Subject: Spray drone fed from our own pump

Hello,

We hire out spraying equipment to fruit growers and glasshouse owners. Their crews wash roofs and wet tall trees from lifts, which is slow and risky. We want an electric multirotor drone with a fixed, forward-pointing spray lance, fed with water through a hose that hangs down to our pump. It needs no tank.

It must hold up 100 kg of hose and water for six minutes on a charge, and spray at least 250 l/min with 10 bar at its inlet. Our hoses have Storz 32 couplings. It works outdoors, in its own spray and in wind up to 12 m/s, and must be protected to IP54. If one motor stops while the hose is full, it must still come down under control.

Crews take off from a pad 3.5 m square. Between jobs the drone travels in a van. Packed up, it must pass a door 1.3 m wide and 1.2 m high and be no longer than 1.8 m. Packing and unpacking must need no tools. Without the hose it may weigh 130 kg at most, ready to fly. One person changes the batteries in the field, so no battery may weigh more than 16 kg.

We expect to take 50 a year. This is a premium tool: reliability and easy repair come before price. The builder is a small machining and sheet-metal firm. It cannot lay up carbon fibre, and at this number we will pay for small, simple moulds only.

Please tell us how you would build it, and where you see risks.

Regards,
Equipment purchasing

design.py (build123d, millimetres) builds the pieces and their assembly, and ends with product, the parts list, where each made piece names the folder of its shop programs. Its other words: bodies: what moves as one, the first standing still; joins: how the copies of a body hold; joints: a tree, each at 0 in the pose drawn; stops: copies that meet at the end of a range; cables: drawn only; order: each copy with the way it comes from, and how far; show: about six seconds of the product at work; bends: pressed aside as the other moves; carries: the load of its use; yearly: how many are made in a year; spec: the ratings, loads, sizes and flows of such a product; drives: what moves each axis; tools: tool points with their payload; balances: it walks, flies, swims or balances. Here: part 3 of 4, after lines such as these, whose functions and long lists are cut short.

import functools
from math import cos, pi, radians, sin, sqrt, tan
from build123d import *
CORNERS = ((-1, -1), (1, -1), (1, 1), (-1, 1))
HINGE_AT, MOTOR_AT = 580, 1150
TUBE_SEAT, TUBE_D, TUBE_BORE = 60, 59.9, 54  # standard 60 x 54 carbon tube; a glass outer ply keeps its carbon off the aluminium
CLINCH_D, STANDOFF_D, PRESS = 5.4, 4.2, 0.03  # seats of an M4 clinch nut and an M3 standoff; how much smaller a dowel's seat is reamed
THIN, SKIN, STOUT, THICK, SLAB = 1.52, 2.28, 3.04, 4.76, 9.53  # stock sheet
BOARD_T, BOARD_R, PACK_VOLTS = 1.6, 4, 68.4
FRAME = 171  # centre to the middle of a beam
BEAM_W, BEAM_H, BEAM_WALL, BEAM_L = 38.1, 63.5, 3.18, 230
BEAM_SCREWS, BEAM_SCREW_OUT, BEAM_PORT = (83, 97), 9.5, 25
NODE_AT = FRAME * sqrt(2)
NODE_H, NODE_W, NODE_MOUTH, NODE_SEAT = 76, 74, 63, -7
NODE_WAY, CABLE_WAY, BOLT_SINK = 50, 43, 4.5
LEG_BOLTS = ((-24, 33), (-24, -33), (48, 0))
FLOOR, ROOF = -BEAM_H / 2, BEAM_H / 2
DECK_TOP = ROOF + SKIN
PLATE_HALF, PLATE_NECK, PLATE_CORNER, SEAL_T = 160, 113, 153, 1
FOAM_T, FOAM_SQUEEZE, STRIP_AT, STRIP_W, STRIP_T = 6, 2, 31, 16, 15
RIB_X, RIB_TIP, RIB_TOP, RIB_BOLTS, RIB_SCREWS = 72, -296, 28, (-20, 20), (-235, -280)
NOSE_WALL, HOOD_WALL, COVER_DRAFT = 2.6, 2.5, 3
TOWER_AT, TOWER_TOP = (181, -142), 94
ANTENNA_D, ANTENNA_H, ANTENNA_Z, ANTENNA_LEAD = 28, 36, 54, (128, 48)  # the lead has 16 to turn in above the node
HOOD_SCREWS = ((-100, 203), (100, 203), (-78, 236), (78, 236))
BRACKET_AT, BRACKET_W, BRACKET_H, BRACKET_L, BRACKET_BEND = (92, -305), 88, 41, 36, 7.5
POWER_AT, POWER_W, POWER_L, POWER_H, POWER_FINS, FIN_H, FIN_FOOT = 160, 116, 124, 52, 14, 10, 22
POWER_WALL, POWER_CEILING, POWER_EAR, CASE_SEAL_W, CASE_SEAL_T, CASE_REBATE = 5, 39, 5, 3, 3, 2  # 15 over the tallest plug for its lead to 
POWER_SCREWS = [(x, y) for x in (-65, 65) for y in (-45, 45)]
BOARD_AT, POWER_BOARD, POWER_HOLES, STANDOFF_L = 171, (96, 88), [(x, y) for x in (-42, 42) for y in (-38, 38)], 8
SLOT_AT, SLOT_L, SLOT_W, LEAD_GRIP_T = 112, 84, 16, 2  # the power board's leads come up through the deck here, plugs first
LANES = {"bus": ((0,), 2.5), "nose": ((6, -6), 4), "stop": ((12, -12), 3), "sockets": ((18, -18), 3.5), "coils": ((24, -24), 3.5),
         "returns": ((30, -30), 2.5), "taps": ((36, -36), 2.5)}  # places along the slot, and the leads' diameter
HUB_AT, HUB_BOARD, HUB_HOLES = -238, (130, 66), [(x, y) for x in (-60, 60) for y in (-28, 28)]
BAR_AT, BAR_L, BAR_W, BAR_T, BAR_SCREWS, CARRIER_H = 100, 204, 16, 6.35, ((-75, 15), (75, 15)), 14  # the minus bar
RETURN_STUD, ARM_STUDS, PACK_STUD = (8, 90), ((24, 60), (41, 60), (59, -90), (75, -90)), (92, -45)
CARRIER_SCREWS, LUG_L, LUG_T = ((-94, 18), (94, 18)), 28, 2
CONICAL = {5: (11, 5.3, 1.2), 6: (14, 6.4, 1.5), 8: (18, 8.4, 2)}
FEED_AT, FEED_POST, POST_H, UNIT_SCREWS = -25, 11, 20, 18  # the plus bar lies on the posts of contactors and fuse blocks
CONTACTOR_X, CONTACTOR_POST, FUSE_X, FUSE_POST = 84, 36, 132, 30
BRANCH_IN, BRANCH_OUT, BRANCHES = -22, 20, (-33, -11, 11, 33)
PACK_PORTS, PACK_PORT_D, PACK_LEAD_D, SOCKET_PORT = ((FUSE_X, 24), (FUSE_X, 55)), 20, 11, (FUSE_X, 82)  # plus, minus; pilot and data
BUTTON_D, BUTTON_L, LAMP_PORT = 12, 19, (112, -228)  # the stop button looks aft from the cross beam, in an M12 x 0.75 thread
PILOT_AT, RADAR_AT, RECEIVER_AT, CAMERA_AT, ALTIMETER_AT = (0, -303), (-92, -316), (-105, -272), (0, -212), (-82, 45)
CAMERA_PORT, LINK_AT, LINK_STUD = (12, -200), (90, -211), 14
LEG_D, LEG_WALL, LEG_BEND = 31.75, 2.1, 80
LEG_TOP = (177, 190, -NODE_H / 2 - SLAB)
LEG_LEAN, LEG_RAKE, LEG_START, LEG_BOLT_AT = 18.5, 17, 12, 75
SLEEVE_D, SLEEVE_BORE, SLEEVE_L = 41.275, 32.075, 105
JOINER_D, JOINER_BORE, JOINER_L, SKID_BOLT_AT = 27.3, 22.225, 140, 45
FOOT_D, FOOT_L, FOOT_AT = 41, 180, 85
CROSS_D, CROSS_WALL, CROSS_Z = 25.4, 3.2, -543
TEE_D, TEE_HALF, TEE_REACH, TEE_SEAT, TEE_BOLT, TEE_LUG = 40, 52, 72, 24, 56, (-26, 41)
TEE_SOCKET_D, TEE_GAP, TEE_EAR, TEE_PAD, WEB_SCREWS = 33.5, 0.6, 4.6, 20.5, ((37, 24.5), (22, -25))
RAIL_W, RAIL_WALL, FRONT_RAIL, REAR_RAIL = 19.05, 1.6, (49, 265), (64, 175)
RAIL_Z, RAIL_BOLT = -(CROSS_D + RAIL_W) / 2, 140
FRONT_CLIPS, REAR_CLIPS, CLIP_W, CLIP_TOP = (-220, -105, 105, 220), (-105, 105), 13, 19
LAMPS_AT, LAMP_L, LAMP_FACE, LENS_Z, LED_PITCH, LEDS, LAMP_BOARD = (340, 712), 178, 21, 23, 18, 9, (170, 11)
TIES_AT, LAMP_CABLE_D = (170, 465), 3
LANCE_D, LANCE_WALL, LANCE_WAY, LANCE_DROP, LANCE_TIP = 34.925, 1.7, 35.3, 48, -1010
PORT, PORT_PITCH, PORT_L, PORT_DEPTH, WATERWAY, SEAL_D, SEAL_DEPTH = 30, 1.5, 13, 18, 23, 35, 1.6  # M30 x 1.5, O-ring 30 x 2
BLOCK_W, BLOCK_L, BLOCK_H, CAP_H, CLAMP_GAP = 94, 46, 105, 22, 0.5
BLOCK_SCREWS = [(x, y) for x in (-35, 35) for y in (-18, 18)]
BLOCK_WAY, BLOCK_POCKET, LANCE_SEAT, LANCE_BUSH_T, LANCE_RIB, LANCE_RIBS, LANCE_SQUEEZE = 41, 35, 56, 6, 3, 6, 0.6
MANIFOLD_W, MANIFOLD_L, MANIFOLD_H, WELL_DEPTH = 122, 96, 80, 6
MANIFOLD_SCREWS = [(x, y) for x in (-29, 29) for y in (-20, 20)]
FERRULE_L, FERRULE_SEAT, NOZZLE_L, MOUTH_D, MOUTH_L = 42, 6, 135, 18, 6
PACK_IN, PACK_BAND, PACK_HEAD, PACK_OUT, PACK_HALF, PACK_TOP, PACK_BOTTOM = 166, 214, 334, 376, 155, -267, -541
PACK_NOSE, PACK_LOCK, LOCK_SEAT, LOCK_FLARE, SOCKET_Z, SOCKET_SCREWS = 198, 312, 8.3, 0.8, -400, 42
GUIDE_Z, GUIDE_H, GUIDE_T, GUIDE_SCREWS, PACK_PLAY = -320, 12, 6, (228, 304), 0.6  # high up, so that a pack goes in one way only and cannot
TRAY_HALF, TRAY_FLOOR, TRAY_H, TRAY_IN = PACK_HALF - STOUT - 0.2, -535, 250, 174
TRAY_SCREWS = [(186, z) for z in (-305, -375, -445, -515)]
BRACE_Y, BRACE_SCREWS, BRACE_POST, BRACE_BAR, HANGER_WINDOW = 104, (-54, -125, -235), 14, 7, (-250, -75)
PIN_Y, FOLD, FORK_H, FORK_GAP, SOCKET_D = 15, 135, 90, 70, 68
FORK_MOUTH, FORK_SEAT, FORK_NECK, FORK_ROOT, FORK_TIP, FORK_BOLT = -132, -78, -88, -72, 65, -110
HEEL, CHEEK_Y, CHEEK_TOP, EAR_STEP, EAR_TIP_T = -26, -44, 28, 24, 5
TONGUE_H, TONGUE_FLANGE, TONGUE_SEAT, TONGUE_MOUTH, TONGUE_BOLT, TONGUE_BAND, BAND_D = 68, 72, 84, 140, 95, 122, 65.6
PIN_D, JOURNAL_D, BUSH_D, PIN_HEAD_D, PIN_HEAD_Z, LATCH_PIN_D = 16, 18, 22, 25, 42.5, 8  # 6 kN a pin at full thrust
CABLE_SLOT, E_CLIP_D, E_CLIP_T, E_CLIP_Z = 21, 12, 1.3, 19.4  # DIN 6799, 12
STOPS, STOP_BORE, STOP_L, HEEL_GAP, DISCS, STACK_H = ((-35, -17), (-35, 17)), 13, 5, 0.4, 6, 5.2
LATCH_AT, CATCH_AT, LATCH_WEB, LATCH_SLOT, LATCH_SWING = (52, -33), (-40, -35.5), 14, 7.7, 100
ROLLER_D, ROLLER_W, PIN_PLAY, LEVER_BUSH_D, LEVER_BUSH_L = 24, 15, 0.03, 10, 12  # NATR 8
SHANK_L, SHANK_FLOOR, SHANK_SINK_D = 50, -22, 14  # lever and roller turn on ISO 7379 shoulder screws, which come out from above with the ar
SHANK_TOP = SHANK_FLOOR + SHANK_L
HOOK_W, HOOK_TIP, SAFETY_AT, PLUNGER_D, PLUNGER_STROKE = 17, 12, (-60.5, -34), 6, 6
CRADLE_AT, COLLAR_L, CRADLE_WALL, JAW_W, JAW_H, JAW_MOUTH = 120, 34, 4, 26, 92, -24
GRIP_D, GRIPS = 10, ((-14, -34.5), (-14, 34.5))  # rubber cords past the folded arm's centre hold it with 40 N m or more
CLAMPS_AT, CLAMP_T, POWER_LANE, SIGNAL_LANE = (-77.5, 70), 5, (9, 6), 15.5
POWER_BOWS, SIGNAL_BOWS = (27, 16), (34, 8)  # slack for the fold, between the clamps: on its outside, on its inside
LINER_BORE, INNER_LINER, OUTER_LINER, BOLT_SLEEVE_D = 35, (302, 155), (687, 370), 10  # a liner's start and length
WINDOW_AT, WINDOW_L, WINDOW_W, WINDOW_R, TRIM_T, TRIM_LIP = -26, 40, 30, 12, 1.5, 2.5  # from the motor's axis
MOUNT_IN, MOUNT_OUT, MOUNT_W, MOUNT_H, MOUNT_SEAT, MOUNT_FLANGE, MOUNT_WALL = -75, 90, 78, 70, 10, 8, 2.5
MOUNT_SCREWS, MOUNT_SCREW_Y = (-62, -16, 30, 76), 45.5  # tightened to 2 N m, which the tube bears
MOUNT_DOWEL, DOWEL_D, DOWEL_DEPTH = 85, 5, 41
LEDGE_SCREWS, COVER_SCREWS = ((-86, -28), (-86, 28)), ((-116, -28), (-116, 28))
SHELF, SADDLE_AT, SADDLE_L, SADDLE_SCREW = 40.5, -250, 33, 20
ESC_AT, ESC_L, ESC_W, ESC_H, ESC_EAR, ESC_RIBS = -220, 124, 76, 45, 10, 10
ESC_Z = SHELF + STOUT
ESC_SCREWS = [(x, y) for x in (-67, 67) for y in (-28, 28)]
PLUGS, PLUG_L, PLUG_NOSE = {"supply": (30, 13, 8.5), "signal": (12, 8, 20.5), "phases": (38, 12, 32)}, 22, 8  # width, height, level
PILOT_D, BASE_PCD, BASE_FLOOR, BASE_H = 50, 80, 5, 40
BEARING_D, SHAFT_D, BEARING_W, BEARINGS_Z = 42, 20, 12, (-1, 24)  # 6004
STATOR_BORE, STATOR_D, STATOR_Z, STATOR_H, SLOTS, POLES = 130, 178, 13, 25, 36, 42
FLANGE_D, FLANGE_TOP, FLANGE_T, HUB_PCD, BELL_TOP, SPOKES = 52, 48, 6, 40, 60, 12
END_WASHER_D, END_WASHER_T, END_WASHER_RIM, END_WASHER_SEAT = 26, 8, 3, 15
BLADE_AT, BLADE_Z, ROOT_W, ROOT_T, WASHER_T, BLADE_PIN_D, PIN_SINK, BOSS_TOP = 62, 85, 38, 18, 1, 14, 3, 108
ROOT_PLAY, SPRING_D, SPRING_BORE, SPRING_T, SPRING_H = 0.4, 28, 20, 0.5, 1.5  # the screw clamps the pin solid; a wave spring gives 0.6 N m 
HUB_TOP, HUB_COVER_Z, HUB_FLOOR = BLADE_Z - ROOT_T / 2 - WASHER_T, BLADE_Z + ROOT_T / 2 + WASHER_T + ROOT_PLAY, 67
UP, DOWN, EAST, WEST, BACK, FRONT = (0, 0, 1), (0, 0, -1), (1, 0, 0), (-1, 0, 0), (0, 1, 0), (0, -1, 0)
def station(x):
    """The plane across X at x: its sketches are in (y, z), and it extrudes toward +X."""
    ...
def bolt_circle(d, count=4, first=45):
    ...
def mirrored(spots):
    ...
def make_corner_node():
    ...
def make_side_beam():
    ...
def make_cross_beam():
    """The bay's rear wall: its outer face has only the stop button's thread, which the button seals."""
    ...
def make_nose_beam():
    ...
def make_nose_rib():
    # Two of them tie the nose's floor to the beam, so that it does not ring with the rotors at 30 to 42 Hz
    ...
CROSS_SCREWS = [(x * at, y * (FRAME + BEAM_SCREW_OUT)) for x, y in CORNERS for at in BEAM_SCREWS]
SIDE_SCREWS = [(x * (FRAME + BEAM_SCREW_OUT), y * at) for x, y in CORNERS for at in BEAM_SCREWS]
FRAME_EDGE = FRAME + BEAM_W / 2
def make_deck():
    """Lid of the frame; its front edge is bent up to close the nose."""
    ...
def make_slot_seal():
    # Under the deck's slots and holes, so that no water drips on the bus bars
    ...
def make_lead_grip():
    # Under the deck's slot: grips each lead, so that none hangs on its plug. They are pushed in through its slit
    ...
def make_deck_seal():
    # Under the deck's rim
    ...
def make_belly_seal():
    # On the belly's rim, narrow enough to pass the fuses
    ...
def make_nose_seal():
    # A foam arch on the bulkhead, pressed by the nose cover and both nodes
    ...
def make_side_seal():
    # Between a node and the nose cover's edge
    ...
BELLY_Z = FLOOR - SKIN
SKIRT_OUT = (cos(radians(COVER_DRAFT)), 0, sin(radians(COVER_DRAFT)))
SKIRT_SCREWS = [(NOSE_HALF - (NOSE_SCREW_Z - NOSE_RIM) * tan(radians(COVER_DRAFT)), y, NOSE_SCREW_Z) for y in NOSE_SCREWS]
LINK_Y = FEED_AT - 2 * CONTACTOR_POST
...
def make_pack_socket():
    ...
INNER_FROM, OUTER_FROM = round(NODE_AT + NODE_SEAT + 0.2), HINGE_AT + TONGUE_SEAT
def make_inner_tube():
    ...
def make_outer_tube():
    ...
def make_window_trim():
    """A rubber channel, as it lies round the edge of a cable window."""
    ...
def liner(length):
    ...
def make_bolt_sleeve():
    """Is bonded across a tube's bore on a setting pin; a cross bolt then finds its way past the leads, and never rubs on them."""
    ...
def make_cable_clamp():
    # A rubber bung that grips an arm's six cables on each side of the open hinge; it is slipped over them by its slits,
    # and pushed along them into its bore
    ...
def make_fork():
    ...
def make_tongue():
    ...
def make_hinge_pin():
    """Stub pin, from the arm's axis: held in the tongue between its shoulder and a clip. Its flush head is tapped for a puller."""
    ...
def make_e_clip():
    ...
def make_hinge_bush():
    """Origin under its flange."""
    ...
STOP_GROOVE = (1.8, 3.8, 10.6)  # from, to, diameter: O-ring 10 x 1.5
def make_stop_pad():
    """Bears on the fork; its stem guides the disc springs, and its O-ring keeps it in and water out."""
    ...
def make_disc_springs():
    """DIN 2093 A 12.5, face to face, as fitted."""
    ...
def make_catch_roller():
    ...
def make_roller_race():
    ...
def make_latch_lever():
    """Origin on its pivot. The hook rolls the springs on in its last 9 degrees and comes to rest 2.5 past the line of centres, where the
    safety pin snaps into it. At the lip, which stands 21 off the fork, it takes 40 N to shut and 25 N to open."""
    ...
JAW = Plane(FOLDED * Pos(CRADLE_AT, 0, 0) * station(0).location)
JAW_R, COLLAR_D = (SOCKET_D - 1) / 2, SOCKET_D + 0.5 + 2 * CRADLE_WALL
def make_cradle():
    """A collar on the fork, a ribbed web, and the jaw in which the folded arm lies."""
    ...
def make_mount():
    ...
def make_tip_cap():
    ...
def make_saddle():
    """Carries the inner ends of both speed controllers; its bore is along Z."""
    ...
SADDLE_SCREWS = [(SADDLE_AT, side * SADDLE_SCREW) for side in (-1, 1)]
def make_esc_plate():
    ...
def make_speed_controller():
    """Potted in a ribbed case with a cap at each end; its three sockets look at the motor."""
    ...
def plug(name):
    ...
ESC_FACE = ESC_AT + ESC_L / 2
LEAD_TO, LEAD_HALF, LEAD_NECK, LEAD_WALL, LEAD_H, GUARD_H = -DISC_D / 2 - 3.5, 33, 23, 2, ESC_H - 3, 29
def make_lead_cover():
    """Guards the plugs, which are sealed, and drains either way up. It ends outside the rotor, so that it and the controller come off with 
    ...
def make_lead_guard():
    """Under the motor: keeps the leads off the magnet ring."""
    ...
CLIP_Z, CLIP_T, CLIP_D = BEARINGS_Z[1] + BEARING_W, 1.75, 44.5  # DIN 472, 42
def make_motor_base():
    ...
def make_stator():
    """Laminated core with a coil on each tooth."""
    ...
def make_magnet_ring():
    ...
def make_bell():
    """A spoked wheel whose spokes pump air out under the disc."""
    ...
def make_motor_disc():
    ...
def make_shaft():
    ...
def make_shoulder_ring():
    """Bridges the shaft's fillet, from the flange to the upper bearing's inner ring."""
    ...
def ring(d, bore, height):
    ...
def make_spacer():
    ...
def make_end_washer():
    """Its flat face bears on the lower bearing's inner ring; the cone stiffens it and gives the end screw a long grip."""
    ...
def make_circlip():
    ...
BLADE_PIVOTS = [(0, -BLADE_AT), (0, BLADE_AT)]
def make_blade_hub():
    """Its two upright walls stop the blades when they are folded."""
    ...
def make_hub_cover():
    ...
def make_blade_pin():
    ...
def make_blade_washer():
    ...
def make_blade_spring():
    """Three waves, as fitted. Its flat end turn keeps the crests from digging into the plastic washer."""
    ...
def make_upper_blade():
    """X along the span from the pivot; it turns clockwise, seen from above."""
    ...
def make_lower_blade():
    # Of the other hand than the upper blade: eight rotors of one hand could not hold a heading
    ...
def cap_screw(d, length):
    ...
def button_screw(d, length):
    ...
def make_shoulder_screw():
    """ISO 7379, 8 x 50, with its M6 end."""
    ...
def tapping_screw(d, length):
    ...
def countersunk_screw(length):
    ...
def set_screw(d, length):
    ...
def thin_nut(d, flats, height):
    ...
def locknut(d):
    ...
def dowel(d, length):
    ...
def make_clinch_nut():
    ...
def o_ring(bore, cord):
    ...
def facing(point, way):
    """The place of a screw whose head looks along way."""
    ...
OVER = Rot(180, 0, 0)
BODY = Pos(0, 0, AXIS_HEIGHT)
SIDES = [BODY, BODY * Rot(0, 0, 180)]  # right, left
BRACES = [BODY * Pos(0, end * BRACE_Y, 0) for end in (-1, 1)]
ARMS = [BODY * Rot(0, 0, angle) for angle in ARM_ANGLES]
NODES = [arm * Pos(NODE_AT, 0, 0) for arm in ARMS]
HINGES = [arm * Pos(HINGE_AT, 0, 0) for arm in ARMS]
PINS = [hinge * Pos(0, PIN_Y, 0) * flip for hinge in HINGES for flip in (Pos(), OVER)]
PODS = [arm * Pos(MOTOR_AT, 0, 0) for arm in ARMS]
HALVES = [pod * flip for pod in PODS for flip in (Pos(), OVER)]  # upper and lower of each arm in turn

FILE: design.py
CASES = [half * Pos(ESC_AT, 0, ESC_Z) for half in HALVES]
MOTORS = [half * Pos(0, 0, MOUNT_H) for half in HALVES]
PIVOTS = [[motor * Pos(x, y, 0) for x, y in BLADE_PIVOTS] for motor in MOTORS]
LEGS = [BODY * leg_plane(x, y).location for x, y in CORNERS]
SLEEVES = [BODY * sleeve_plane(x, y).location for x, y in CORNERS]
GUSSETS = [BODY * Plane(leg_plane(x, y).origin, x_dir=(way.X, way.Y, 0), z_dir=way.cross(Vector(UP))).location for x, y in CORNERS for way in [leg_axis(x, y)]]
TEES = [BODY * tee_plane(x, y).location for x, y in CORNERS]
SKIDS = [leg * Pos(SKID_MIDDLE) for leg in LEGS[:2]]
FRONT_BAR, REAR_BAR = (BODY * Pos(0, y * CROSS_Y, CROSS_Z) for y in (-1, 1))
FRONT_HALVES, REAR_HALVES = ([bar * Rot(0, 0, 180), bar] for bar in (FRONT_BAR, REAR_BAR))
CLIPS = [bar * Location(Plane((x, 0, 0), x_dir=BACK, z_dir=EAST)) for bar, places in ((FRONT_BAR, FRONT_CLIPS), (REAR_BAR, REAR_CLIPS)) for x in places]
LAMPS = [leg * Plane(LEG_WAY * at, x_dir=LEG_WAY, z_dir=LEG_OUT).location * row for leg, row in zip(LEGS, LAMP_ROWS) for at in LAMPS_AT]
STRIPS = [lamp * row for lamp in LAMPS for row in LAMP_ROWS]
TIES = [leg * Plane(LEG_WAY * at, x_dir=LEG_OUT, z_dir=LEG_WAY).location for leg in LEGS[:2] for at in TIES_AT]
OUTLET = REAR_BAR * facing((0, -MANIFOLD_L / 2, -LANCE_DROP), FRONT)
INLET = REAR_BAR * facing((0, 0, -MANIFOLD_H), DOWN)
MUZZLE = OUTLET * Pos(0, 0, LANCE_L + 2 * FERRULE_SEAT)
BAR = BODY * Pos(0, BAR_AT, FLOOR + CARRIER_H)
RETURN_LUGS, ARM_LUGS, MINUS_LUGS = ([BAR * Pos(side * x, 0, BAR_T) * Rot(0, 0, 90 + side * (angle - 90)) for side in (1, -1) for x, angle in studs]
                                     for studs in ([RETURN_STUD], ARM_STUDS, [PACK_STUD]))
BAR_LUGS = RETURN_LUGS + ARM_LUGS + MINUS_LUGS
CONTACTORS, FUSES = ([BODY * Pos(side * x, y, FLOOR) for side in (1, -1)] for x, y in (CONTACTOR_AT, FUSE_AT))
FUSE_BLOCKS = [BODY * Pos(0, y, FLOOR) * Rot(0, 0, angle) for y, angle in zip(BLOCKS_AT, (-90, 90))]  # front, rear
FEED, LINKS = BODY * Pos(0, FEED_AT, FLOOR + POST_H), [BODY * Pos(0, LINK_Y, FLOOR + POST_H) * Rot(0, 0, angle) for angle in (0, 180)]
PACK_LUGS = [fuse * Pos(0, FUSE_POST, POST_H) * Rot(0, 0, 90) for fuse in FUSES]
BRANCH_LUGS = [block * Pos(x, y, POST_H) for block in FUSE_BLOCKS for x, y in BRANCH_POSTS]
RIBS = [BODY * Pos(side * RIB_X, 0, 0) for side in (-1, 1)]
GUIDES = [side * Location(Plane((0, end * (TRAY_HALF - THIN), GUIDE_Z), x_dir=EAST, z_dir=(0, -end, 0))) for side in SIDES for end in (-1, 1)]
LOCKS = [side * Pos(PACK_LOCK, 0, TRAY_FLOOR) for side in SIDES]
SAFETIES = [hinge * Pos(*SAFETY_AT, -FORK_H / 2) for hinge in HINGES]
STOP_PADS = [hinge * facing((HEEL, y, z), EAST) for hinge in HINGES for y, z in STOPS]
LOCK_SIZE, SAFETY_SIZE = (THIN, 14), (35, 8)  # lengths of seat and barrel
POWER = BODY * Pos(0, POWER_AT, DECK_TOP)
BOARD = BODY * Pos(0, BOARD_AT, ROOF + STANDOFF_L) * Rot(0, 0, 180)
HUB = BODY * Pos(0, HUB_AT, BELLY_Z + STANDOFF_L)
PILOT = BODY * Pos(*PILOT_AT, FLOOR + 8)
SKIRT = [BODY * facing((side * x, y, z), (side * SKIRT_OUT[0], 0, SKIRT_OUT[2])) for side in (-1, 1) for x, y, z in SKIRT_SCREWS]


def each(places, spots, z=0, flip=Pos()):
    return [place * Pos(x, y, z) * flip for place in places for x, y in spots]


def put(places, piece, shift=Pos()):
    return [place * shift * piece for place in places]


POSTS = each([FEED], FEED_POSTS, STOUT) + each(LINKS, [(CONTACTOR_X, 0), (FUSE_X, 0)], STOUT) + each(PACK_LUGS, [(0, 0)], LUG_T)
CROSS_BOLTS = [(NODE_AT + LEG_BOLTS[2][0], 0), (HINGE_AT + FORK_BOLT, 0), (HINGE_AT + TONGUE_BOLT, 0)]


if __name__ == "__main__":
    assembly = Compound(children=[
        *put(NODES, make_corner_node()),  # Corner node
        *put(SIDES, make_side_beam(), Rot(0, 0, -90) * Pos(0, FRAME, 0)),  # Side beam
        BODY * Pos(0, FRAME, 0) * make_cross_beam(),  # Cross beam-1
        SIDES[1] * Pos(0, FRAME, 0) * make_nose_beam(),  # Nose beam-1
        *put(RIBS, make_nose_rib()),  # Nose rib
        *put([rib * facing((0, BEAM_W / 2 - FRAME, z), BACK) for rib in RIBS for z in RIB_BOLTS], cap_screw(5, 50)),  # Rib bolt
        *put(each([BODY], RIB_HOLES, BELLY_Z, OVER), button_screw(4, 10)),  # Rib screw
        BODY * make_belly(),  # Belly-1
        BODY * make_deck(),  # Deck-1
        BODY * Pos(0, 0, ROOF - SEAL_T) * make_slot_seal(),  # Slot seal-1
        BODY * Pos(0, 0, ROOF - FOAM_T) * make_deck_seal(),  # Deck seal-1
        BODY * Pos(0, 0, FLOOR) * make_belly_seal(),  # Belly seal-1
        BODY * make_nose_seal(),  # Nose seal-1
        *put([node * Pos(STRIP_AT, side * (NODE_W + STRIP_T) / 2, 0) for node, side in zip(NODES, (1, -1))], make_side_seal()),  # Side seal
        *put(each([BODY], CROSS_SCREWS, BELLY_Z, OVER) + each([BODY], SIDE_SCREWS, FLOOR - STOUT, OVER) + each([BODY], SIDE_SCREWS, ROOF) + each([BODY], CROSS_SCREWS, DECK_TOP), button_screw(5, 16)),  # Frame screw
        BODY * make_nose_cover(),  # Nose cover-1
        *put(SKIRT, ring(9, 4.3, 1)),  # Nose washer
        *put(SKIRT, button_screw(4, 8), Pos(0, 0, 1)),  # Nose screw
        BODY * make_right_pod(),  # Right pod-1
        BODY * make_left_pod(),  # Left pod-1
        *put(each([BODY], mirrored([TOWER_AT]), ANTENNA_Z), sealed_round(ANTENNA_D, ANTENNA_H)),  # Satellite antenna
        BODY * make_rear_cover(),  # Rear cover-1
        *put(each([BODY], HOOD_SCREWS, DECK_TOP + 5), cap_screw(4, 10)),  # Rear cover screw
        *put(each([BODY], HOOD_SCREWS, ROOF, OVER) + each(SKIRT, [(0, 0)], -NOSE_WALL - SKIN, OVER) + each([POWER], POWER_SCREWS, -SKIN, OVER), make_clinch_nut()),  # Clinch nut
        BODY * Pos(*BRACKET_AT, BELLY_Z) * make_bracket(),  # Nose bracket-1
        *put(each([BODY * Pos(*BRACKET_AT, 0)], BRACKET_HOLES, FLOOR), button_screw(4, 8)),  # Bracket screw
        POWER * make_power_case(),  # Power case-1

        POWER * Pos(0, 0, CASE_REBATE - CASE_SEAL_T) * make_case_seal(),  # Case seal-1
        POWER * Pos(0, PAD_Y, PAD_Z) * OVER * make_gap_pad(),  # Power pad-1
        BOARD * make_power_board(),  # Power board-1
        *put(each([POWER], POWER_SCREWS, POWER_EAR), button_screw(4, 10)),  # Power case screw
        BODY * facing((0, FRAME_EDGE, 0), BACK) * make_stop_button(),  # Stop button-1
        HUB * make_hub_board(),  # Hub board-1
        *put(each([HUB], HUB_HOLES, -STANDOFF_L) + each([BOARD], POWER_HOLES, -STANDOFF_L), ring(STANDOFF_D, 3, STANDOFF_L)),  # Standoff
        *put(each([BOARD], POWER_HOLES, BOARD_T) + each([HUB], HUB_HOLES, BOARD_T), button_screw(3, 6)),  # Board screw
        PILOT * sealed_unit(84, 50, 28, fins=9),  # Flight controller-1
        *put(each([PILOT], mirrored([(34, -17), (34, 17)]), -8), sealed_round(12, 8)),  # Damper
        BODY * Pos(*RADAR_AT, FLOOR) * sealed_unit(60, 16, 50),  # Forward radar-1
        BODY * Pos(*RECEIVER_AT, FLOOR) * sealed_unit(50, 40, 16),  # Receiver-1
        BODY * Pos(*CAMERA_AT, BELLY_Z - 30) * sealed_unit(34, 34, 30, lens=18),  # Camera-1
        BODY * Pos(*ALTIMETER_AT, BELLY_Z - 18) * sealed_unit(60, 50, 18),  # Height radar-1
        *put(each([BODY], mirrored([LINK_AT]), BELLY_Z, OVER), make_link_antenna()),  # Link antenna
        *put(each([BODY], mirrored([LINK_AT]), FLOOR), thin_nut(8, 13, 4)),  # Antenna nut
        BAR * Pos(0, 0, -CARRIER_H) * make_bus_carrier(),  # Bus carrier-1
        BAR * make_bus_bar(),  # Bus bar-1
        *put(each([BAR], BAR_SCREWS, BAR_T) + each([BODY], CARRIER_HOLES, BELLY_Z, OVER), tapping_screw(4.2, 16)),  # Carrier screw
        *put(RETURN_LUGS, cable_lug(6, 5)),  # Return lug
        *put(ARM_LUGS, cable_lug(6, 8)),  # Cable lug
        *put(MINUS_LUGS, cable_lug(6, 13)),  # Minus lug
        *put(BAR_LUGS, ring(*CONICAL[6]), Pos(0, 0, LUG_T)),  # Terminal washer
        *put(BAR_LUGS, cap_screw(6, 10), Pos(0, 0, LUG_T + CONICAL[6][2])),  # Terminal screw
        *put(CONTACTORS, make_contactor()),  # Contactor
        *put(FUSES, make_fuse()),  # Main fuse
        *put(FUSE_BLOCKS, make_fuse_block()),  # Fuse block
        FEED * make_feed_bar(),  # Feed bar-1
        *put(LINKS, make_fuse_link()),  # Fuse link
        *put(PACK_LUGS, cable_lug(8, 13)),  # Pack lug
        *put(POSTS, ring(*CONICAL[8])),  # Post washer
        *put(POSTS, cap_screw(8, 16), Pos(0, 0, CONICAL[8][2])),  # Post screw
        *put(BRANCH_LUGS, cable_lug(5, 8)),  # Branch lug
        *put(BRANCH_LUGS, ring(*CONICAL[5]), Pos(0, 0, LUG_T)),  # Branch washer
        *put(BRANCH_LUGS, cap_screw(5, 12), Pos(0, 0, LUG_T + CONICAL[5][2])),  # Branch screw
        *put(each([BODY], UNIT_HOLES, BELLY_Z, OVER), button_screw(4, 8)),  # Unit screw
        *put(each([BODY], mirrored(PACK_PORTS), BELLY_Z), grommet(PACK_PORT_D, PACK_LEAD_D)),  # Grommet
        *put([BODY * facing((0, y, 0), BACK) for y in (FRAME - BEAM_W / 2, BEAM_W / 2 - BEAM_WALL - FRAME, -FRAME_EDGE)], grommet(BEAM_PORT, 19, BEAM_WALL)),  # Beam grommet
        BODY * Pos(0, SLOT_AT, ROOF - LEAD_GRIP_T) * make_lead_grip(),  # Lead grip-1
        *put(each([BODY], mirrored([LAMP_PORT]), BELLY_Z), grommet(8, LAMP_CABLE_D)),  # Lamp grommet
        *put(each([BODY], mirrored([SOCKET_PORT]), BELLY_Z), grommet(8, LANES["sockets"][1])),  # Socket grommet
        *put(SIDES, make_battery_hanger()),  # Battery hanger
        *put(BRACES, make_hanger_brace()),  # Hanger brace
        *put([side * facing((PACK_IN + STOUT, end * BRACE_Y, z), EAST) for side in SIDES for end in (-1, 1) for z in BRACE_SCREWS], button_screw(5, 12)),  # Brace screw
        *put(SIDES, make_battery_tray()),  # Battery tray
        *put([side * facing((x, end * (TRAY_HALF - THIN), z), (0, -end, 0)) for side in SIDES for end in (-1, 1) for x, z in TRAY_SCREWS], button_screw(3, 5)),  # Tray screw
        *put(SIDES, make_pack_socket(), Pos(PACK_IN + STOUT, 0, SOCKET_Z)),  # Pack socket
        *put([side * facing((PACK_IN, end * SOCKET_SCREWS, SOCKET_Z), WEST) for side in SIDES for end in (-1, 1)], button_screw(4, 12)),  # Socket screw
        *put(SIDES, make_pack()),  # Battery pack
        *put(GUIDES, make_pack_guide()),  # Pack guide
        *put(each(GUIDES, [(x, 0) for x in GUIDE_SCREWS], -THIN, OVER), tapping_screw(2.9, 6.5)),  # Guide screw
        *put(LOCKS, plunger(LOCK_SEAT, *LOCK_SIZE, flare=LOCK_FLARE)),  # Pack lock
        *put(LOCKS, plunger_pin(*LOCK_SIZE, THIN + 5)),  # Pack lock pin
        *put(NODES, make_leg_flange(), Pos(0, 0, LEG_TOP[2])),  # Leg flange
        *put(each(NODES, LEG_BOLTS, NODE_H / 2 - BOLT_SINK), cap_screw(6, 80)),  # Leg bolt
        *put(SLEEVES[0::2], make_leg_sleeve_a()),  # Leg sleeve A
        *put(SLEEVES[1::2], make_leg_sleeve_b()),  # Leg sleeve B
        *put(GUSSETS, make_leg_gusset()),  # Leg gusset
        *put(LEGS[0::2], make_leg_a()),  # Leg A
        *put(LEGS[1::2], make_leg_b()),  # Leg B
        *put(SKIDS, make_skid_joiner(), station(0).location),  # Skid joiner
        *put(LEGS, make_foot(), Pos(SKID_MIDDLE) * station(FOOT_AT).location),  # Foot
        *put(LEGS, cap_screw(5, 50), Pos(LEG_WAY * LEG_BOLT_AT) * Pos(0, 0, SLEEVE_D / 2)),  # Sleeve bolt
        *put(LEGS, locknut(5), Pos(LEG_WAY * LEG_BOLT_AT) * OVER * Pos(0, 0, SLEEVE_D / 2)),  # Sleeve nut
        *put(each(SKIDS, mirrored([(SKID_BOLT_AT, 0)]), LEG_D / 2), button_screw(5, 40)),  # Skid bolt
        *put(each(SKIDS, mirrored([(SKID_BOLT_AT, 0)]), -LEG_D / 2, OVER), locknut(5)),  # Skid nut
        *put(TEES, make_tee_a()),  # Tee A
        *put(TEES, make_tee_b(), OVER),  # Tee B
        *put(each(TEES, TEE_SCREWS, TEE_EAR), tapping_screw(4.2, 16)),  # Tee screw
        *put(TEES, cap_screw(5, 50), Pos(0, 0, TEE_PAD)),  # Tee bolt
        *put(TEES, locknut(5), OVER * Pos(0, 0, TEE_PAD)),  # Tee nut
        *put(TEES, cap_screw(4, 40), Pos(TEE_BOLT, 0, TEE_SOCKET_D / 2)),  # Crossbar bolt
        *put(each(TEES, [(TEE_BOLT, 0)], -TEE_SOCKET_D / 2, OVER), locknut(4)),  # Crossbar nut
        *put(TEES[0::2], make_crossbar(), Pos(CROSS_X, 0, 0)),  # Crossbar
        *put(FRONT_HALVES, make_front_rail(), Pos(sum(FRONT_RAIL) / 2, 0, RAIL_Z)),  # Front rail
        *put(REAR_HALVES, make_rear_rail(), Pos(sum(REAR_RAIL) / 2, 0, RAIL_Z)),  # Rear rail
        *put(FRONT_HALVES + REAR_HALVES, cap_screw(3, 6), Pos(RAIL_BOLT, 0, -CROSS_D / 2 - RAIL_WALL) * OVER),  # Rail screw
        *put(CLIPS, make_rail_clip()),  # Rail clip
        *put(CLIPS, set_screw(5, 6), facing((0, CROSS_D / 2 + 6, 0), BACK)),  # Clip screw
        *put(LAMPS, make_lamp_holder()),  # Lamp holder
        *put(STRIPS, make_led_board(), Pos(0, 0, LAMP_FACE - 3.4)),  # LED board
        *put(STRIPS, make_lamp_lens(), Pos(0, 0, LENS_Z)),  # Lamp lens
        *put(TIES, make_cable_tie()),  # Cable tie
        FRONT_BAR * make_lance_block(),  # Lance block-1
        FRONT_BAR * facing((0, BLOCK_L / 2 - BLOCK_POCKET, -LANCE_DROP), FRONT) * make_lance_bush(),  # Lance bush-1
        FRONT_BAR * make_lance_cap(),  # Lance cap-1
        *put(each([FRONT_BAR], BLOCK_SCREWS, CAP_H - WELL_DEPTH), cap_screw(5, 25)),  # Block screw
        REAR_BAR * make_manifold(),  # Manifold-1
        REAR_BAR * make_manifold_cap(),  # Manifold cap-1
        *put(each([REAR_BAR], MANIFOLD_SCREWS, CAP_H - WELL_DEPTH), cap_screw(6, 25)),  # Manifold screw
        *put([OUTLET, MUZZLE * OVER], make_ferrule()),  # Ferrule
        OUTLET * Pos(0, 0, FERRULE_SEAT) * Rot(0, -90, 0) * make_lance(),  # Lance-1
        MUZZLE * make_nozzle(),  # Nozzle-1
        INLET * make_hose_coupling(),  # Hose coupling-1
        *put([INLET, OUTLET, MUZZLE * OVER], o_ring(PORT, 2), Pos(0, 0, -SEAL_DEPTH / 2)),  # Port seal
        *put(ARMS, make_inner_tube(), Pos(INNER_FROM, 0, 0)),  # Inner tube
        *put(ARMS, liner(INNER_LINER[1]), Pos(INNER_LINER[0], 0, 0)),  # Inner liner
        *put(each(ARMS, CROSS_BOLTS), make_bolt_sleeve()),  # Bolt sleeve
        *put([hinge * station(x).location for hinge in HINGES for x in CLAMPS_AT], make_cable_clamp()),  # Cable clamp
        *put(HINGES, make_fork()),  # Fork
        *put(HINGES, make_cradle()),  # Cradle
        *put(each([hinge * JAW.location for hinge in HINGES], GRIPS, -JAW_W / 2), sealed_round(GRIP_D, JAW_W)),  # Cradle grip
        *put(HINGES, cap_screw(5, 85), Pos(FORK_BOLT, 0, COLLAR_D / 2)),  # Fork bolt
        *put(HINGES, locknut(5), Pos(FORK_BOLT, 0, -COLLAR_D / 2) * OVER),  # Fork nut
        *put(PINS, make_hinge_bush(), Pos(0, 0, FORK_GAP / 2)),  # Hinge bush
        *put(HINGES, make_shoulder_screw(), Pos(*CATCH_AT, SHANK_TOP)),  # Catch pin
        *put(HINGES, make_roller_race(), Pos(*CATCH_AT, 0)),  # Roller race
        *put(HINGES, make_catch_roller(), Pos(*CATCH_AT, 0)),  # Catch roller
        *put(SAFETIES, plunger(10, *SAFETY_SIZE, flats=12)),  # Safety plunger
        *put(SAFETIES, plunger_pin(*SAFETY_SIZE, (FORK_H - LATCH_WEB) / 2 + 4.5)),  # Safety pin
        *put(HINGES, make_tongue()),  # Tongue
        *put(PINS, make_hinge_pin()),  # Hinge pin
        *put([hinge * Pos(0, PIN_Y, z) for hinge in HINGES for z in (E_CLIP_Z, -E_CLIP_Z - E_CLIP_T)], make_e_clip(), Rot(0, 0, -90)),  # Hinge clip
        *put(STOP_PADS, make_stop_pad()),  # Stop pad
        *put(STOP_PADS, o_ring(10, 1.5), Pos(0, 0, sum(STOP_GROOVE[:2]) / 2)),  # Pad seal
        *put(STOP_PADS, make_disc_springs(), Pos(0, 0, STOP_L)),  # Disc springs
        *put(HINGES, make_latch_lever(), Pos(*LATCH_AT, 0)),  # Latch lever
        *put(HINGES, ring(LEVER_BUSH_D + 0.04, LATCH_PIN_D + PIN_PLAY, LEVER_BUSH_L), Pos(*LATCH_AT, -LEVER_BUSH_L / 2)),  # Lever bush
        *put(HINGES, make_shoulder_screw(), Pos(*LATCH_AT, SHANK_TOP)),  # Latch pin
        *put(HINGES, ring(16, 8.4, 0.5), Pos(*LATCH_AT, LATCH_WEB / 2 + 0.1)),  # Wave washer
        *put(ARMS, make_outer_tube(), Pos(OUTER_FROM, 0, 0)),  # Outer tube
        *put(ARMS, liner(OUTER_LINER[1]), Pos(OUTER_LINER[0], 0, 0)),  # Outer liner
        *put(HALVES, make_window_trim(), Pos(WINDOW_AT, 0, 0)),  # Window trim
        *put(HINGES, cap_screw(5, 75), Pos(TONGUE_BOLT, 0, SOCKET_D / 2 - 0.5)),  # Tongue bolt
        *put(HINGES, locknut(5), Pos(TONGUE_BOLT, 0, 0.5 - SOCKET_D / 2) * OVER),  # Tongue nut
        *put(PODS, make_saddle(), station(SADDLE_AT).location),  # Saddle
        *put(PODS, make_tip_cap(), station(MOUNT_OUT).location),  # Tip cap
        *put(HALVES, make_mount()),  # Motor mount
        *put(PODS, dowel(DOWEL_D, 12), Pos(MOUNT_DOWEL, 0, TUBE_BORE / 2)),  # Mount dowel
        *put(each(HALVES, [(x, MOUNT_SCREW_Y) for x in MOUNT_SCREWS], MOUNT_FLANGE), cap_screw(5, 16)),  # Mount screw
        *put(HALVES, make_esc_plate(), Pos(0, 0, SHELF)),  # Controller plate
        *put(each(HALVES, SADDLE_SCREWS, ESC_Z), countersunk_screw(12)),  # Saddle screw
        *put(CASES, make_speed_controller()),  # Speed controller
        *put(CASES, plug("supply"), Pos(ESC_L / 2, 0, PLUGS["supply"][2])),  # Supply plug
        *put(CASES, plug("signal"), Pos(ESC_L / 2, 0, PLUGS["signal"][2])),  # Signal plug
        *put(CASES, plug("phases"), Pos(ESC_L / 2, 0, PLUGS["phases"][2])),  # Phase plug
        *put(each(CASES, ESC_SCREWS, 5), cap_screw(3, 8)),  # Case screw
        *put(HALVES, make_lead_cover(), Pos(0, 0, ESC_Z)),  # Lead cover
        *put(each(HALVES, COVER_SCREWS, ESC_Z + 3), cap_screw(3, 6)),  # Cover screw
        *put(HALVES, make_lead_guard(), Pos(0, 0, ESC_Z)),  # Lead guard
        *put(each(HALVES, LEDGE_SCREWS, ESC_Z + LEAD_WALL), cap_screw(4, 12)),  # Ledge screw
        *put(MOTORS, make_motor_base()),  # Motor base
        *put(each(MOTORS, bolt_circle(BASE_PCD), BASE_FLOOR), cap_screw(6, 14)),  # Base screw
        *put(MOTORS, make_stator()),  # Stator
        *put([motor * Pos(0, 0, z) for motor in MOTORS for z in BEARINGS_Z], ring(BEARING_D, 27.6, BEARING_W)),  # Bearing outer ring
        *put([motor * Pos(0, 0, z) for motor in MOTORS for z in BEARINGS_Z], ring(27, SHAFT_D, BEARING_W)),  # Bearing inner ring
        *put(MOTORS, make_circlip(), Pos(0, 0, CLIP_Z)),  # Circlip
        *put(MOTORS, make_spacer(), Pos(0, 0, BEARINGS_Z[0] + BEARING_W)),  # Bearing spacer
        *put(MOTORS, make_shoulder_ring(), Pos(0, 0, CLIP_Z)),  # Shoulder ring
        *put(MOTORS, make_shaft()),  # Motor shaft
        *put(MOTORS, make_end_washer(), Pos(0, 0, BEARINGS_Z[0]) * OVER),  # End washer
        *put(MOTORS, cap_screw(8, 20), Pos(0, 0, BEARINGS_Z[0] - END_WASHER_T) * OVER),  # Shaft screw
        *put(MOTORS, make_bell()),  # Bell
        *put(MOTORS, make_magnet_ring()),  # Magnet ring
        *put(MOTORS, make_motor_disc(), Pos(0, 0, BELL_TOP)),  # Motor disc
        *put(MOTORS, make_blade_hub()),  # Blade hub
        *put(each(MOTORS, bolt_circle(HUB_PCD), HUB_FLOOR), cap_screw(6, 25)),  # Hub screw
        *put(sum(PIVOTS, []), make_blade_pin(), Pos(0, 0, HUB_TOP - PIN_SINK)),  # Blade pin
        *put([pivot * Pos(0, 0, z) for pivot in sum(PIVOTS, []) for z in (HUB_TOP, BLADE_Z + ROOT_T / 2)], make_blade_washer()),  # Blade washer
        *put(sum(PIVOTS, []), make_blade_spring(), Pos(0, 0, HUB_COVER_Z - ROOT_PLAY)),  # Blade spring
        *put(sum(PIVOTS[0::2], []), make_upper_blade(), Pos(0, 0, BLADE_Z) * Rot(0, 0, 180)),  # Upper blade
        *put(sum(PIVOTS[1::2], []), make_lower_blade(), Pos(0, 0, BLADE_Z) * Rot(0, 180, 0)),  # Lower blade
        *put(MOTORS, make_hub_cover()),  # Hub cover
        *put(sum(PIVOTS, []), cap_screw(8, 45), Pos(0, 0, BOSS_TOP)),  # Blade screw
    ])


# The product


def of(name, k=0, each=1):
    """The copies of a piece that belong to the k-th arm, rotor or side."""
    return [f"{name}-{k * each + n + 1}" for n in range(each)]


def one(name, k=0):
    return f"{name}-{k + 1}"


def point(place, x=0, y=0, z=0):
    return [round(v, 3) for v in (place * Pos(x, y, z)).position]


def heading(place, way):
    return [round(v, 6) for v in ((place * Pos(way)).position - place.position).normalized()]


def step(copies, way, travel, place=BODY):
    return {"put": copies if isinstance(copies, list) else [copies], "from": heading(place, way), "travel": travel}


def group(name, steps, way, travel, place=BODY):
    return [{"group": name, "steps": steps}, step("@" + name, way, travel, place)]


def cable(d, finish, *stops):
    """Stops are (body, place, point, direction)."""
    return {"d": d, "finish": finish, "through": [[body, point(place, *at), heading(place, way)] for body, place, at, way in stops]}


def run(*stops, place=BODY, body="frame"):
    return [(body, place, at, way) for at, way in stops]


def thread(d, pitch, start, end, male=False):
    return {"male": male, "d": d, "pitch": pitch, "from": list(start), "to": list(end)}


BLACK, GREY, NYLON, CARBON = "#1d1d1f anodised aluminium", "#727783 paint", "#202022 plastic", "#262624 plastic"
AL, HARD_AL, SHEET_AL, STEEL = "aluminium 6061-T6", "aluminium 7075-T6", "aluminium 5052-H32", "stainless steel 303"
MADE = {
    (HARD_AL, BLACK): ("Corner node", "Fork", "Tongue", "Latch lever", "Blade hub", "Hub cover", "Crossbar"),
    (AL, BLACK): ("Side beam", "Cross beam", "Nose beam", "Nose rib", "Power case", "Leg flange", "Leg sleeve A", "Leg sleeve B", "Leg gusset", "Leg A", "Leg B", "Skid joiner", "Front rail",
                  "Rear rail", "Rail clip", "Lance block", "Lance cap", "Manifold", "Manifold cap", "Ferrule", "Lance", "Saddle", "Tip cap", "Motor mount",
                  "Hanger brace", "Controller plate", "Motor base", "Bell", "Motor disc"),
    (AL, "#343b44 anodised aluminium"): ("Nozzle",),
    (SHEET_AL, BLACK): ("Belly", "Deck", "Nose bracket", "Battery hanger", "Battery tray"),
    (STEEL, "blackened steel"): ("Hinge pin",),
    (STEEL, "stainless steel"): ("Bearing spacer", "Shoulder ring", "End washer", "Blade pin", "Stop pad"),
    ("stainless steel 420", "stainless steel"): ("Motor shaft",),  # bar as sold, tempered to 800 MPa
    ("phosphor bronze", "bronze"): ("Hinge bush",),
    ("copper", "copper"): ("Bus bar", "Feed bar", "Fuse link"),
    ("acetal (POM)", NYLON): ("Blade washer", "Bus carrier"),
    ("PA6-GF30", NYLON): ("Tee A", "Tee B"),
    ("rubber EPDM", "black rubber"): ("Cable clamp", "Slot seal", "Lead grip", "Lance bush"),
    ("foam", "black rubber"): ("Deck seal", "Belly seal", "Case seal", "Nose seal"),  # closed-cell EPDM
    ("ASA", GREY): ("Nose cover",),
    ("PA12", GREY): ("Right pod", "Left pod", "Rear cover"),
    ("PA12", NYLON): ("Lamp holder", "Cradle", "Lead cover", "Lead guard", "Pack guide", "Bolt sleeve"),
    ("FR4", "green"): ("Power board", "Hub board", "LED board"),
}
FASTENERS = {
    "Frame screw": "ISO7380 M5x16", "Nose screw": "ISO7380 M4x8", "Rear cover screw": "ISO4762 M4x10", "Clinch nut": "CLINCH M4", "Bracket screw": "ISO7380 M4x8",
    "Power case screw": "ISO7380 M4x10", "Standoff": "STANDOFF M3x8", "Board screw": "ISO7380 M3x6", "Carrier screw": "TAPPING 4.2x16", "Terminal screw": "ISO4762 M6x10",
    "Unit screw": "ISO7380 M4x8", "Tray screw": "ISO7380 M3x5", "Brace screw": "ISO7380 M5x12", "Socket screw": "ISO7380 M4x12", "Leg bolt": "ISO4762 M6x80", "Sleeve bolt": "ISO4762 M5x50",
    "Sleeve nut": "ISO7040 M5", "Skid bolt": "ISO7380 M5x40", "Skid nut": "ISO7040 M5", "Tee screw": "TAPPING 4.2x16", "Crossbar bolt": "ISO4762 M4x40",
    "Crossbar nut": "ISO10511 M4", "Tee bolt": "ISO4762 M5x50", "Tee nut": "ISO7040 M5", "Rail screw": "ISO4762 M3x6",
    "Clip screw": "ISO4026 M5x6", "Block screw": "ISO4762 M5x25", "Manifold screw": "ISO4762 M6x25", "Fork bolt": "ISO4762 M5x85",
    "Fork nut": "ISO7040 M5", "Tongue bolt": "ISO4762 M5x75", "Tongue nut": "ISO7040 M5", "Hinge clip": "DIN6799 12",
    "Rib bolt": "ISO4762 M5x50", "Rib screw": "ISO7380 M4x10", "Antenna nut": "ISO4035 M8x0.75",
    "Post screw": "ISO4762 M8x16", "Branch screw": "ISO4762 M5x12", "Guide screw": "TAPPING 2.9x6.5", "Cover screw": "ISO4762 M3x6",
    "Wave washer": "DIN137 M8", "Mount dowel": "ISO2338 5x12", "Mount screw": "ISO4762 M5x16", "Saddle screw": "ISO10642 M4x12", "Case screw": "ISO4762 M3x8",
    "Ledge screw": "ISO4762 M4x12", "Base screw": "ISO4762 M6x14", "Shaft screw": "ISO4762 M8x20", "Hub screw": "ISO4762 M6x25", "Blade screw": "ISO4762 M8x45",
}


def unit(name, grams, material="PA6-GF30", finish=NYLON, **more):
    return {"bought": name, "grams": grams, "material": material, "finish": finish, **more}


def posts(d, pitch, spots):
    return [thread(d, pitch, (x, y, POST_H), (x, y, POST_H - POST_DEPTH)) for x, y in spots]


UNIT_THREADS = [thread(4, 0.7, (0, end * UNIT_SCREWS, 0), (0, end * UNIT_SCREWS, 8)) for end in (-1, 1)]
PORT_THREAD = thread(PORT, PORT_PITCH, (0, 0, -3), (0, 0, -PORT_L), True)

MOTOR_SET = "frameless brushless outrunner motor 178 x 25, 36 slots, 42 poles, 48 rpm/V, 68 V 7 kW, 10 kW for 30 s"
ROLLER = "sealed needle yoke roller NATR 8 PP, stainless, 8 x 24 x 15"
SAFETY = "spring plunger M10, long thread, with knob, chamfered 6 mm pin, stroke 6, 5 to 12 N"
# The pack's lock cannot be parked open: the pack's nose rides over it, and it springs in when the pack is home
LOCK = "flare-in spring plunger with knob, self-returning, chamfered 6 mm pin, stroke 6, 5 to 12 N"
# Screws in metal are set with medium threadlocker, through bolts have lock nuts
pieces = {
    **{name: {"folder": name.lower().replace(" ", "_"), "material": material, "finish": finish} for (material, finish), names in MADE.items() for name in names},
    **{name: {"bought": size, "material": "stainless steel 304", "finish": "blackened steel"} for name, size in FASTENERS.items()},  # A2, black oxide
    "Bearing outer ring": {"bought": "BEARING 6004"},
    "Bearing inner ring": {"bought": "BEARING 6004"},
    "Port seal": {"bought": "ORING 30x2", "material": "rubber EPDM"},
    "Pad seal": {"bought": "ORING 10x1.5", "material": "rubber EPDM"},
    "Disc springs": unit("six disc springs DIN 2093 A 12.5 x 6.2 x 0.7 in series, free height 6, 400 N at 5.2", 3, "stainless spring steel 301", "stainless steel", flexible=True),
    "Catch roller": unit(ROLLER, 28, "stainless steel 420", "stainless steel"),
    "Roller race": unit(ROLLER, 13, "stainless steel 420", "stainless steel"),
    "Safety plunger": unit(SAFETY, 20, STEEL, "blackened steel", threads=[thread(10, 1.5, (0, 0, 0), (0, 0, SAFETY_SIZE[0]), True)]),
    "Safety pin": unit(SAFETY, 10, STEEL, "blackened steel"),
    **{name: unit("shoulder screw ISO 7379 8 x 50, M6", 27, "stainless steel 304", "blackened steel", threads=[thread(6, 1, (0, 0, -SHANK_L), (0, 0, -SHANK_L - 11), True)])
       for name in ("Catch pin", "Latch pin")},
    "Lever bush": unit("wrapped bronze bush with PTFE lining ISO 3547 8 x 10 x 12", 3, "phosphor bronze", "bronze"),
    **{name: unit(f"conical spring washer DIN 6796 M{d}", grams, "stainless spring steel 301", "stainless steel")
       for name, d, grams in (("Branch washer", 5, 0.7), ("Terminal washer", 6, 1.4), ("Post washer", 8, 3.1))},
    "Stop button": unit("latching emergency stop switch 12 mm, IP67 with panel seal, two poles, each with its own potted lead, 24 V 3 A", 12, finish="red plastic",
                        threads=[thread(BUTTON_D, 0.75, (0, 0, 0), (0, 0, -12), True)]),
    "Circlip": unit("internal circlip DIN 472 42 x 1.75", 6, "spring steel", "blackened steel", flexible=True),
    "Blade spring": unit("wave spring with shim end 28 x 20 x 0.5, free height 2.15, 130 N at 1.5", 2, "stainless spring steel 301", "stainless steel", flexible=True),
    "Inner tube": unit("carbon fibre tube 60 x 54 with glass outer ply, 267 long", 220, "carbon fibre", CARBON),
    "Outer tube": unit("carbon fibre tube 60 x 54 with glass outer ply, 576 long", 465, "carbon fibre", CARBON),
    "Inner liner": unit("EPDM foam tube 54 x 35, 155 long", 13, "foam", "black rubber"),
    "Outer liner": unit("EPDM foam tube 54 x 35, 370 long", 31, "foam", "black rubber"),
    "Window trim": unit("rubber edge trim for 3 mm walls, 125 long", 2, "rubber EPDM", "black rubber"),
    "Upper blade": unit("carbon folding propeller blade 60 x 27.5 inch CW", 300, "carbon fibre", CARBON),  # 11 degrees at three quarters of the radius
    "Lower blade": unit("carbon folding propeller blade 60 x 27.5 inch CCW", 300, "carbon fibre", CARBON),
    "Stator": unit(MOTOR_SET, 1640, "copper", "#3b2a20 paint"),
    "Magnet ring": unit(MOTOR_SET, 850, "mild steel S235", "#1d1d1f paint"),
    "Speed controller": unit("potted FOC speed controller, 100 V 200 A, 300 A peak, with current and temperature limits, isolated PWM input and feedback, IP67", 560, AL, BLACK),
    "Supply plug": unit("sealed keyed plug, two poles, 100 V 200 A", 22),
    "Signal plug": unit("sealed keyed plug, three poles, 24 V 2 A", 3),
    "Phase plug": unit("sealed keyed plug, three poles, 100 V 200 A", 28),
    "Battery pack": unit("lithium battery pack 18S 68.4 V 30 Ah 25 C with protection circuit, thermistor and CAN gauge", 13800, "PC-ABS V0", "#2a2a2d plastic"),
    "Pack socket": unit("floating blade battery connector socket 100 V 500 A, 800 A for 10 s, with pilot and data contacts", 190,
                        threads=[thread(4, 0.7, (0, end * SOCKET_SCREWS, 0), (12, end * SOCKET_SCREWS, 0)) for end in (-1, 1)]),
    "Pack lock": unit(LOCK, 8, "stainless steel 304", "blackened steel", set=True),  # its collar is flared into the tray's countersink
    "Pack lock pin": unit(LOCK, 7, STEEL, "blackened steel"),
    "Contactor": unit("sealed DC contactor 100 V 350 A, 550 A for 60 s, 1000 A for 10 s, with auxiliary contact, coil 12 V 2 W", 260, threads=UNIT_THREADS + posts(8, 1.25, CONTACTOR_POSTS)),
    "Main fuse": unit("slow fuse 100 V 500 A in a holder with a 5 A fused tap", 110, threads=UNIT_THREADS + posts(8, 1.25, FUSE_POSTS)),
    "Fuse block": unit("fuse block 100 V 400 A with four slow 125 A fuses and a 5 A fused tap", 150, threads=UNIT_THREADS + posts(8, 1.25, [(BRANCH_IN, 0)]) + posts(5, 0.8, BRANCH_POSTS)),
    "Return lug": unit("crimp ring terminal M6, 1 mm2", 2, "copper", "tin"),
    "Cable lug": unit("crimp ring terminal M6, 10 mm2", 5, "copper", "tin"),
    "Minus lug": unit("crimp ring terminal M6, 35 mm2", 12, "copper", "tin"),
    "Pack lug": unit("crimp ring terminal M8, 35 mm2", 13, "copper", "tin"),
    "Branch lug": unit("crimp ring terminal M5, 10 mm2", 4, "copper", "tin"),
    "Side seal": unit("self-adhesive foam strip 16 x 15, 76 long", 2, "foam", "black rubber"),
    "Socket grommet": unit("cable grommet 8 x 3.5", 0.5, "rubber EPDM", "black rubber"),
    "Link antenna": unit("stub antenna 2.4 GHz with M8 stud and lead", 12, threads=[thread(8, 0.75, (0, 0, 0), (0, 0, -LINK_STUD), True)]),
    "Foot": unit("rubber skid sleeve for 32 mm tube, 180 long", 80, "rubber EPDM", "black rubber"),
    "Nose washer": unit("rubber washer 9 x 4.3 x 1", 0.1, "rubber EPDM", "black rubber"),
    "Beam grommet": unit("cable grommet 25 x 19 for 3 mm walls", 2, "rubber EPDM", "black rubber"),
    "Lamp grommet": unit("cable grommet 8 x 3", 0.5, "rubber EPDM", "black rubber"),
    "Cable tie": unit("cable tie 140 x 4", 1, "PA6", flexible=True),
    "Cradle grip": unit("rubber cord 10, 26 long", 2.5, "rubber EPDM", "black rubber"),
    "Grommet": unit("cable grommet 20 x 11", 2, "rubber EPDM", "black rubber"),
    "Power pad": unit("self-adhesive thermal gap pad 34 x 24 x 2.5", 5, "silicone", "#8fa3b8 plastic"),
    "Flight controller": unit("flight controller with triple IMU, barometer, RTK receiver and two supply inputs, 5 V 4 W", 160, AL, "aluminium"),
    "Damper": unit("adhesive gel damper 12 x 8", 1, "silicone", "#3a6fb0 plastic"),
    "Forward radar": unit("obstacle radar module 12 V 3 W", 90),
    "Height radar": unit("radar altimeter module 12 V 2 W", 80),
    "Receiver": unit("radio and video link module 12 V 6 W", 70),
    "Camera": unit("pilot camera module 12 V 2 W", 50),
    "Satellite antenna": unit("helix GNSS antenna 28 x 36 with captive lead", 20),
    "Lamp lens": unit("lens strip for 9 LEDs", 5, "PC", "#fffbd8 plastic"),
    "Hose coupling": unit("hose coupling Storz 32 with M30 x 1.5 tail", 260, AL, "#55585c paint", threads=[PORT_THREAD]),
}
pieces["Ferrule"]["threads"] = [PORT_THREAD]
pieces["Nozzle"]["threads"] = [thread(PORT, PORT_PITCH, (0, 0, SEAL_DEPTH), (0, 0, PORT_L + 1.5))]
pieces["Manifold"]["threads"] = [thread(PORT, PORT_PITCH, (0, SEAL_DEPTH - MANIFOLD_L / 2, -LANCE_DROP), (0, PORT_L + 1.5 - MANIFOLD_L / 2, -LANCE_DROP)),
                                 thread(PORT, PORT_PITCH, (0, 0, SEAL_DEPTH - MANIFOLD_H), (0, 0, PORT_L + 1.5 - MANIFOLD_H))]

# Supply rails, and what each feeds
#   68.4 V, 480 A in hover and 1470 A for seconds: two packs, each through its socket (35 mm2 in silicone), 500 A fuse, copper link and contactor to the feed bar,
#     and straight to the minus bar. Each of the eight speed controllers has its own 125 A fuse and a pair of 10 mm2 leads (60 A, 83 A at the rear,
#     184 A peak), and feeds its stator by three 8 mm2 leads (100 A, 121 A at the rear, 151 A at the motor's rating, limited to 191 A). All end in
#     plugs at the controller, and each power lead has a lug and a screw of its own in the bay.
#   68.4 V, 5 A: a fused tap from each pack, and one from the bus, to the power board. It measures all three and pre-charges the bus.
#   12 V left and 12 V right, 0.8 A each: a converter on each pack. Each holds its own contactor, through one pole of the stop button and its pack's
#     pilot contact, and feeds one of the flight controller's two 5 V inputs. The two holding circuits share no plug and no lead; every plug
#     latches, and every lead is gripped in the deck. Either pack lands the aircraft.
#     The contactors close on the pilot's command only; the stop button (on the ground) or the radio's two cut lines open them, and so cut all drives.
#   12 V, 3.3 A: a third converter, on both packs, for lamps, radars, camera and radio, each behind its own fuse on the hub board.
#   Signals: a PWM and a feedback line to each speed controller; a serial line from each radar and to the radio; video from camera to radio;
#     CAN at 250 kbit/s, ended on both boards, from the packs' gauges; a lead to each of the two satellite and two link antennas.
#   The rotors have no encoders or brakes; their controllers sense and brake through the windings.
RED, DARK, PHASE, SIGNAL = "red rubber", "black rubber", "#202020 rubber", "#4a4a4a rubber"
LUG_END, PLUG_END = (LUG_L, 0, 6.5), ESC_FACE + PLUG_L
POWER_PLUGS = {"packs": ((31, -37.5), (-31, -37.5)), "hub": (-16, -37.5), "bus": (-1.5, -37.5), "control": (14, -37.5),
               "coils": ((37, -27), (-37, -27)), "sockets": ((20, -27), (-20, -27)), "stop": ((5.5, -27), (-5.5, -27))}
HUB_PLUGS = {"supply": (0, 9), "control": (24, 11), "camera": (42, 11), "altimeter": (-42, 11), "radar": (42, -25), "receiver": (-42, -25),
             "pilot": ((14, -25), (-14, -25)), "lamps": ((58, 0), (-58, 0)), "rotors": [(x * (7 + 13 * (2 * (y < 0) + k)), 24) for x, y in CORNERS for k in (0, 1)]}
HUB_TOP_Z, POWER_Z = BELLY_Z + STANDOFF_L + BOARD_T, ROOF + STANDOFF_L + BOARD_T


def on_hub(spot, way=UP):
    return (spot[0], HUB_AT + spot[1], HUB_TOP_Z + 4), way


def from_hub(spot, *stops, d=4):
    return cable(d, SIGNAL, *run(on_hub(spot), *stops))


def from_power(spot, lanes, s, finish, *stops):
    """From a plug on the power board, over its front edge and down a lane of the deck's slot."""
    (x, y), lane, d = (spot[0], BOARD_AT + spot[1]), LANES[lanes][0][s], LANES[lanes][1]
    crest = ((x + lane) / 2, (y + SLOT_AT) / 2, POWER_Z + 29), (lane - x, SLOT_AT - y, 0)
    return cable(d, finish, *run(((x, y, POWER_Z + 6), UP), ((x, y, POWER_Z + 16), UP), crest, *[((lane, SLOT_AT, z), DOWN) for z in (POWER_Z + 16, ROOF - LEAD_GRIP_T)]), *stops)


def backward(stops):
    return [(body, place, at, -Vector(way)) for body, place, at, way in reversed(stops)]


def over_hinge(a, y, z, bows):
    """From clamp to clamp, in a bow toward the side that the arm folds to."""
    start, end, bow = CLAMPS_AT[0] + CLAMP_T, CLAMPS_AT[1], bows[y > 0]
    quarter = (end - start) / 4
    way = Vector(EAST).rotate(Axis.Z, 2 * Vector(quarter, bow / 2).get_angle(Vector(EAST)))
    return (run(((start, y, z), EAST), ((start + quarter, y + bow / 2, z), way), place=HINGES[a])
            + run(((end - quarter, y + bow / 2, z), (way.X, -way.Y, 0)), ((end, y, z), EAST), place=HINGES[a], body=f"arm {a + 1}"))


def along_arm(a, k, across, high, lane, name, bows):
    """From the node's back through both tubes and the hinge, round inside the mount, and out to a plug of the controller."""
    arm, half, turn, port = ARMS[a], HALVES[k], (1, -1)[k % 2], ESC_Z + PLUGS["supply"][2]
    inner = run(((NODE_AT - 20, turn * across, turn * high), EAST), place=arm) + over_hinge(a, turn * across, turn * high, bows)
    outer = run(((HINGE_AT + 120 - MOTOR_AT, across, high), EAST), ((-90, lane, 6), EAST), ((-49, lane, 6), EAST), ((-26, lane, 29), UP),
                ((-49, lane, port), WEST), ((-100, lane, port), WEST), ((PLUG_END, lane, ESC_Z + PLUGS[name][2]), WEST), place=half, body=f"arm {a + 1}")
    return inner + outer


def arm_cables(a):
    x, y = CORNERS[a]
    for k in (2 * a, 2 * a + 1):
        flip = (-1) ** k
        branch = BRANCH_LUGS[4 * (y > 0) + ((2, 3), (1, 0))[x * y > 0][k % 2]]
        plus = run(((LUG_L, 0, 4), EAST), place=branch) + run(*[((x * (44 - 9 * flip), BAR_AT, 7), (x, 1, 0))] * (y > 0))
        minus = run(((LUG_L, 0, 4), EAST), place=ARM_LUGS[4 * (x < 0) + 2 * (y < 0) + k % 2])
        minus += run(*[((x * (52 - 3.5 * flip), at, 9), FRONT) for at in (15, -90)] * (y < 0))
        for start, side, finish in ((plus, 1, RED), (minus, -1, DARK)):
            yield cable(7, finish, *start, *run(((x * 92, y * (132 - 4 * side * y), 2 + 7 * flip), (x, 0, 0))), *along_arm(a, k, -POWER_LANE[0] * side, POWER_LANE[1], -8 * side, "supply", POWER_BOWS))
        lane, high = x * (2.3 + 2.3 * (y < 0) * 2), 2.3 * flip
        start = run(on_hub(HUB_PLUGS["rotors"][k]), ((lane, -FRAME_EDGE - 2, high), BACK), ((lane, 24 - FRAME, high), BACK))
        onward = run(((x * 52, -60, 23), BACK), ((x * 62, 70, 23), BACK)) if y > 0 else run(((x * 40, -118, 20), (x, 0, 0)))
        yield cable(4, SIGNAL, *start, *onward, *along_arm(a, k, SIGNAL_LANE, 0, 0, "signal", SIGNAL_BOWS))
        for n in (-1, 0, 1):
            yield cable(6, PHASE, *run(((PLUG_END, n * 12, ESC_Z + PLUGS["phases"][2]), EAST), ((-103, n * 8, MOUNT_H - 10), EAST), ((-82, n * 8, MOUNT_H + STATOR_Z - 5), UP),
                                         place=HALVES[k], body=f"arm {a + 1}"))
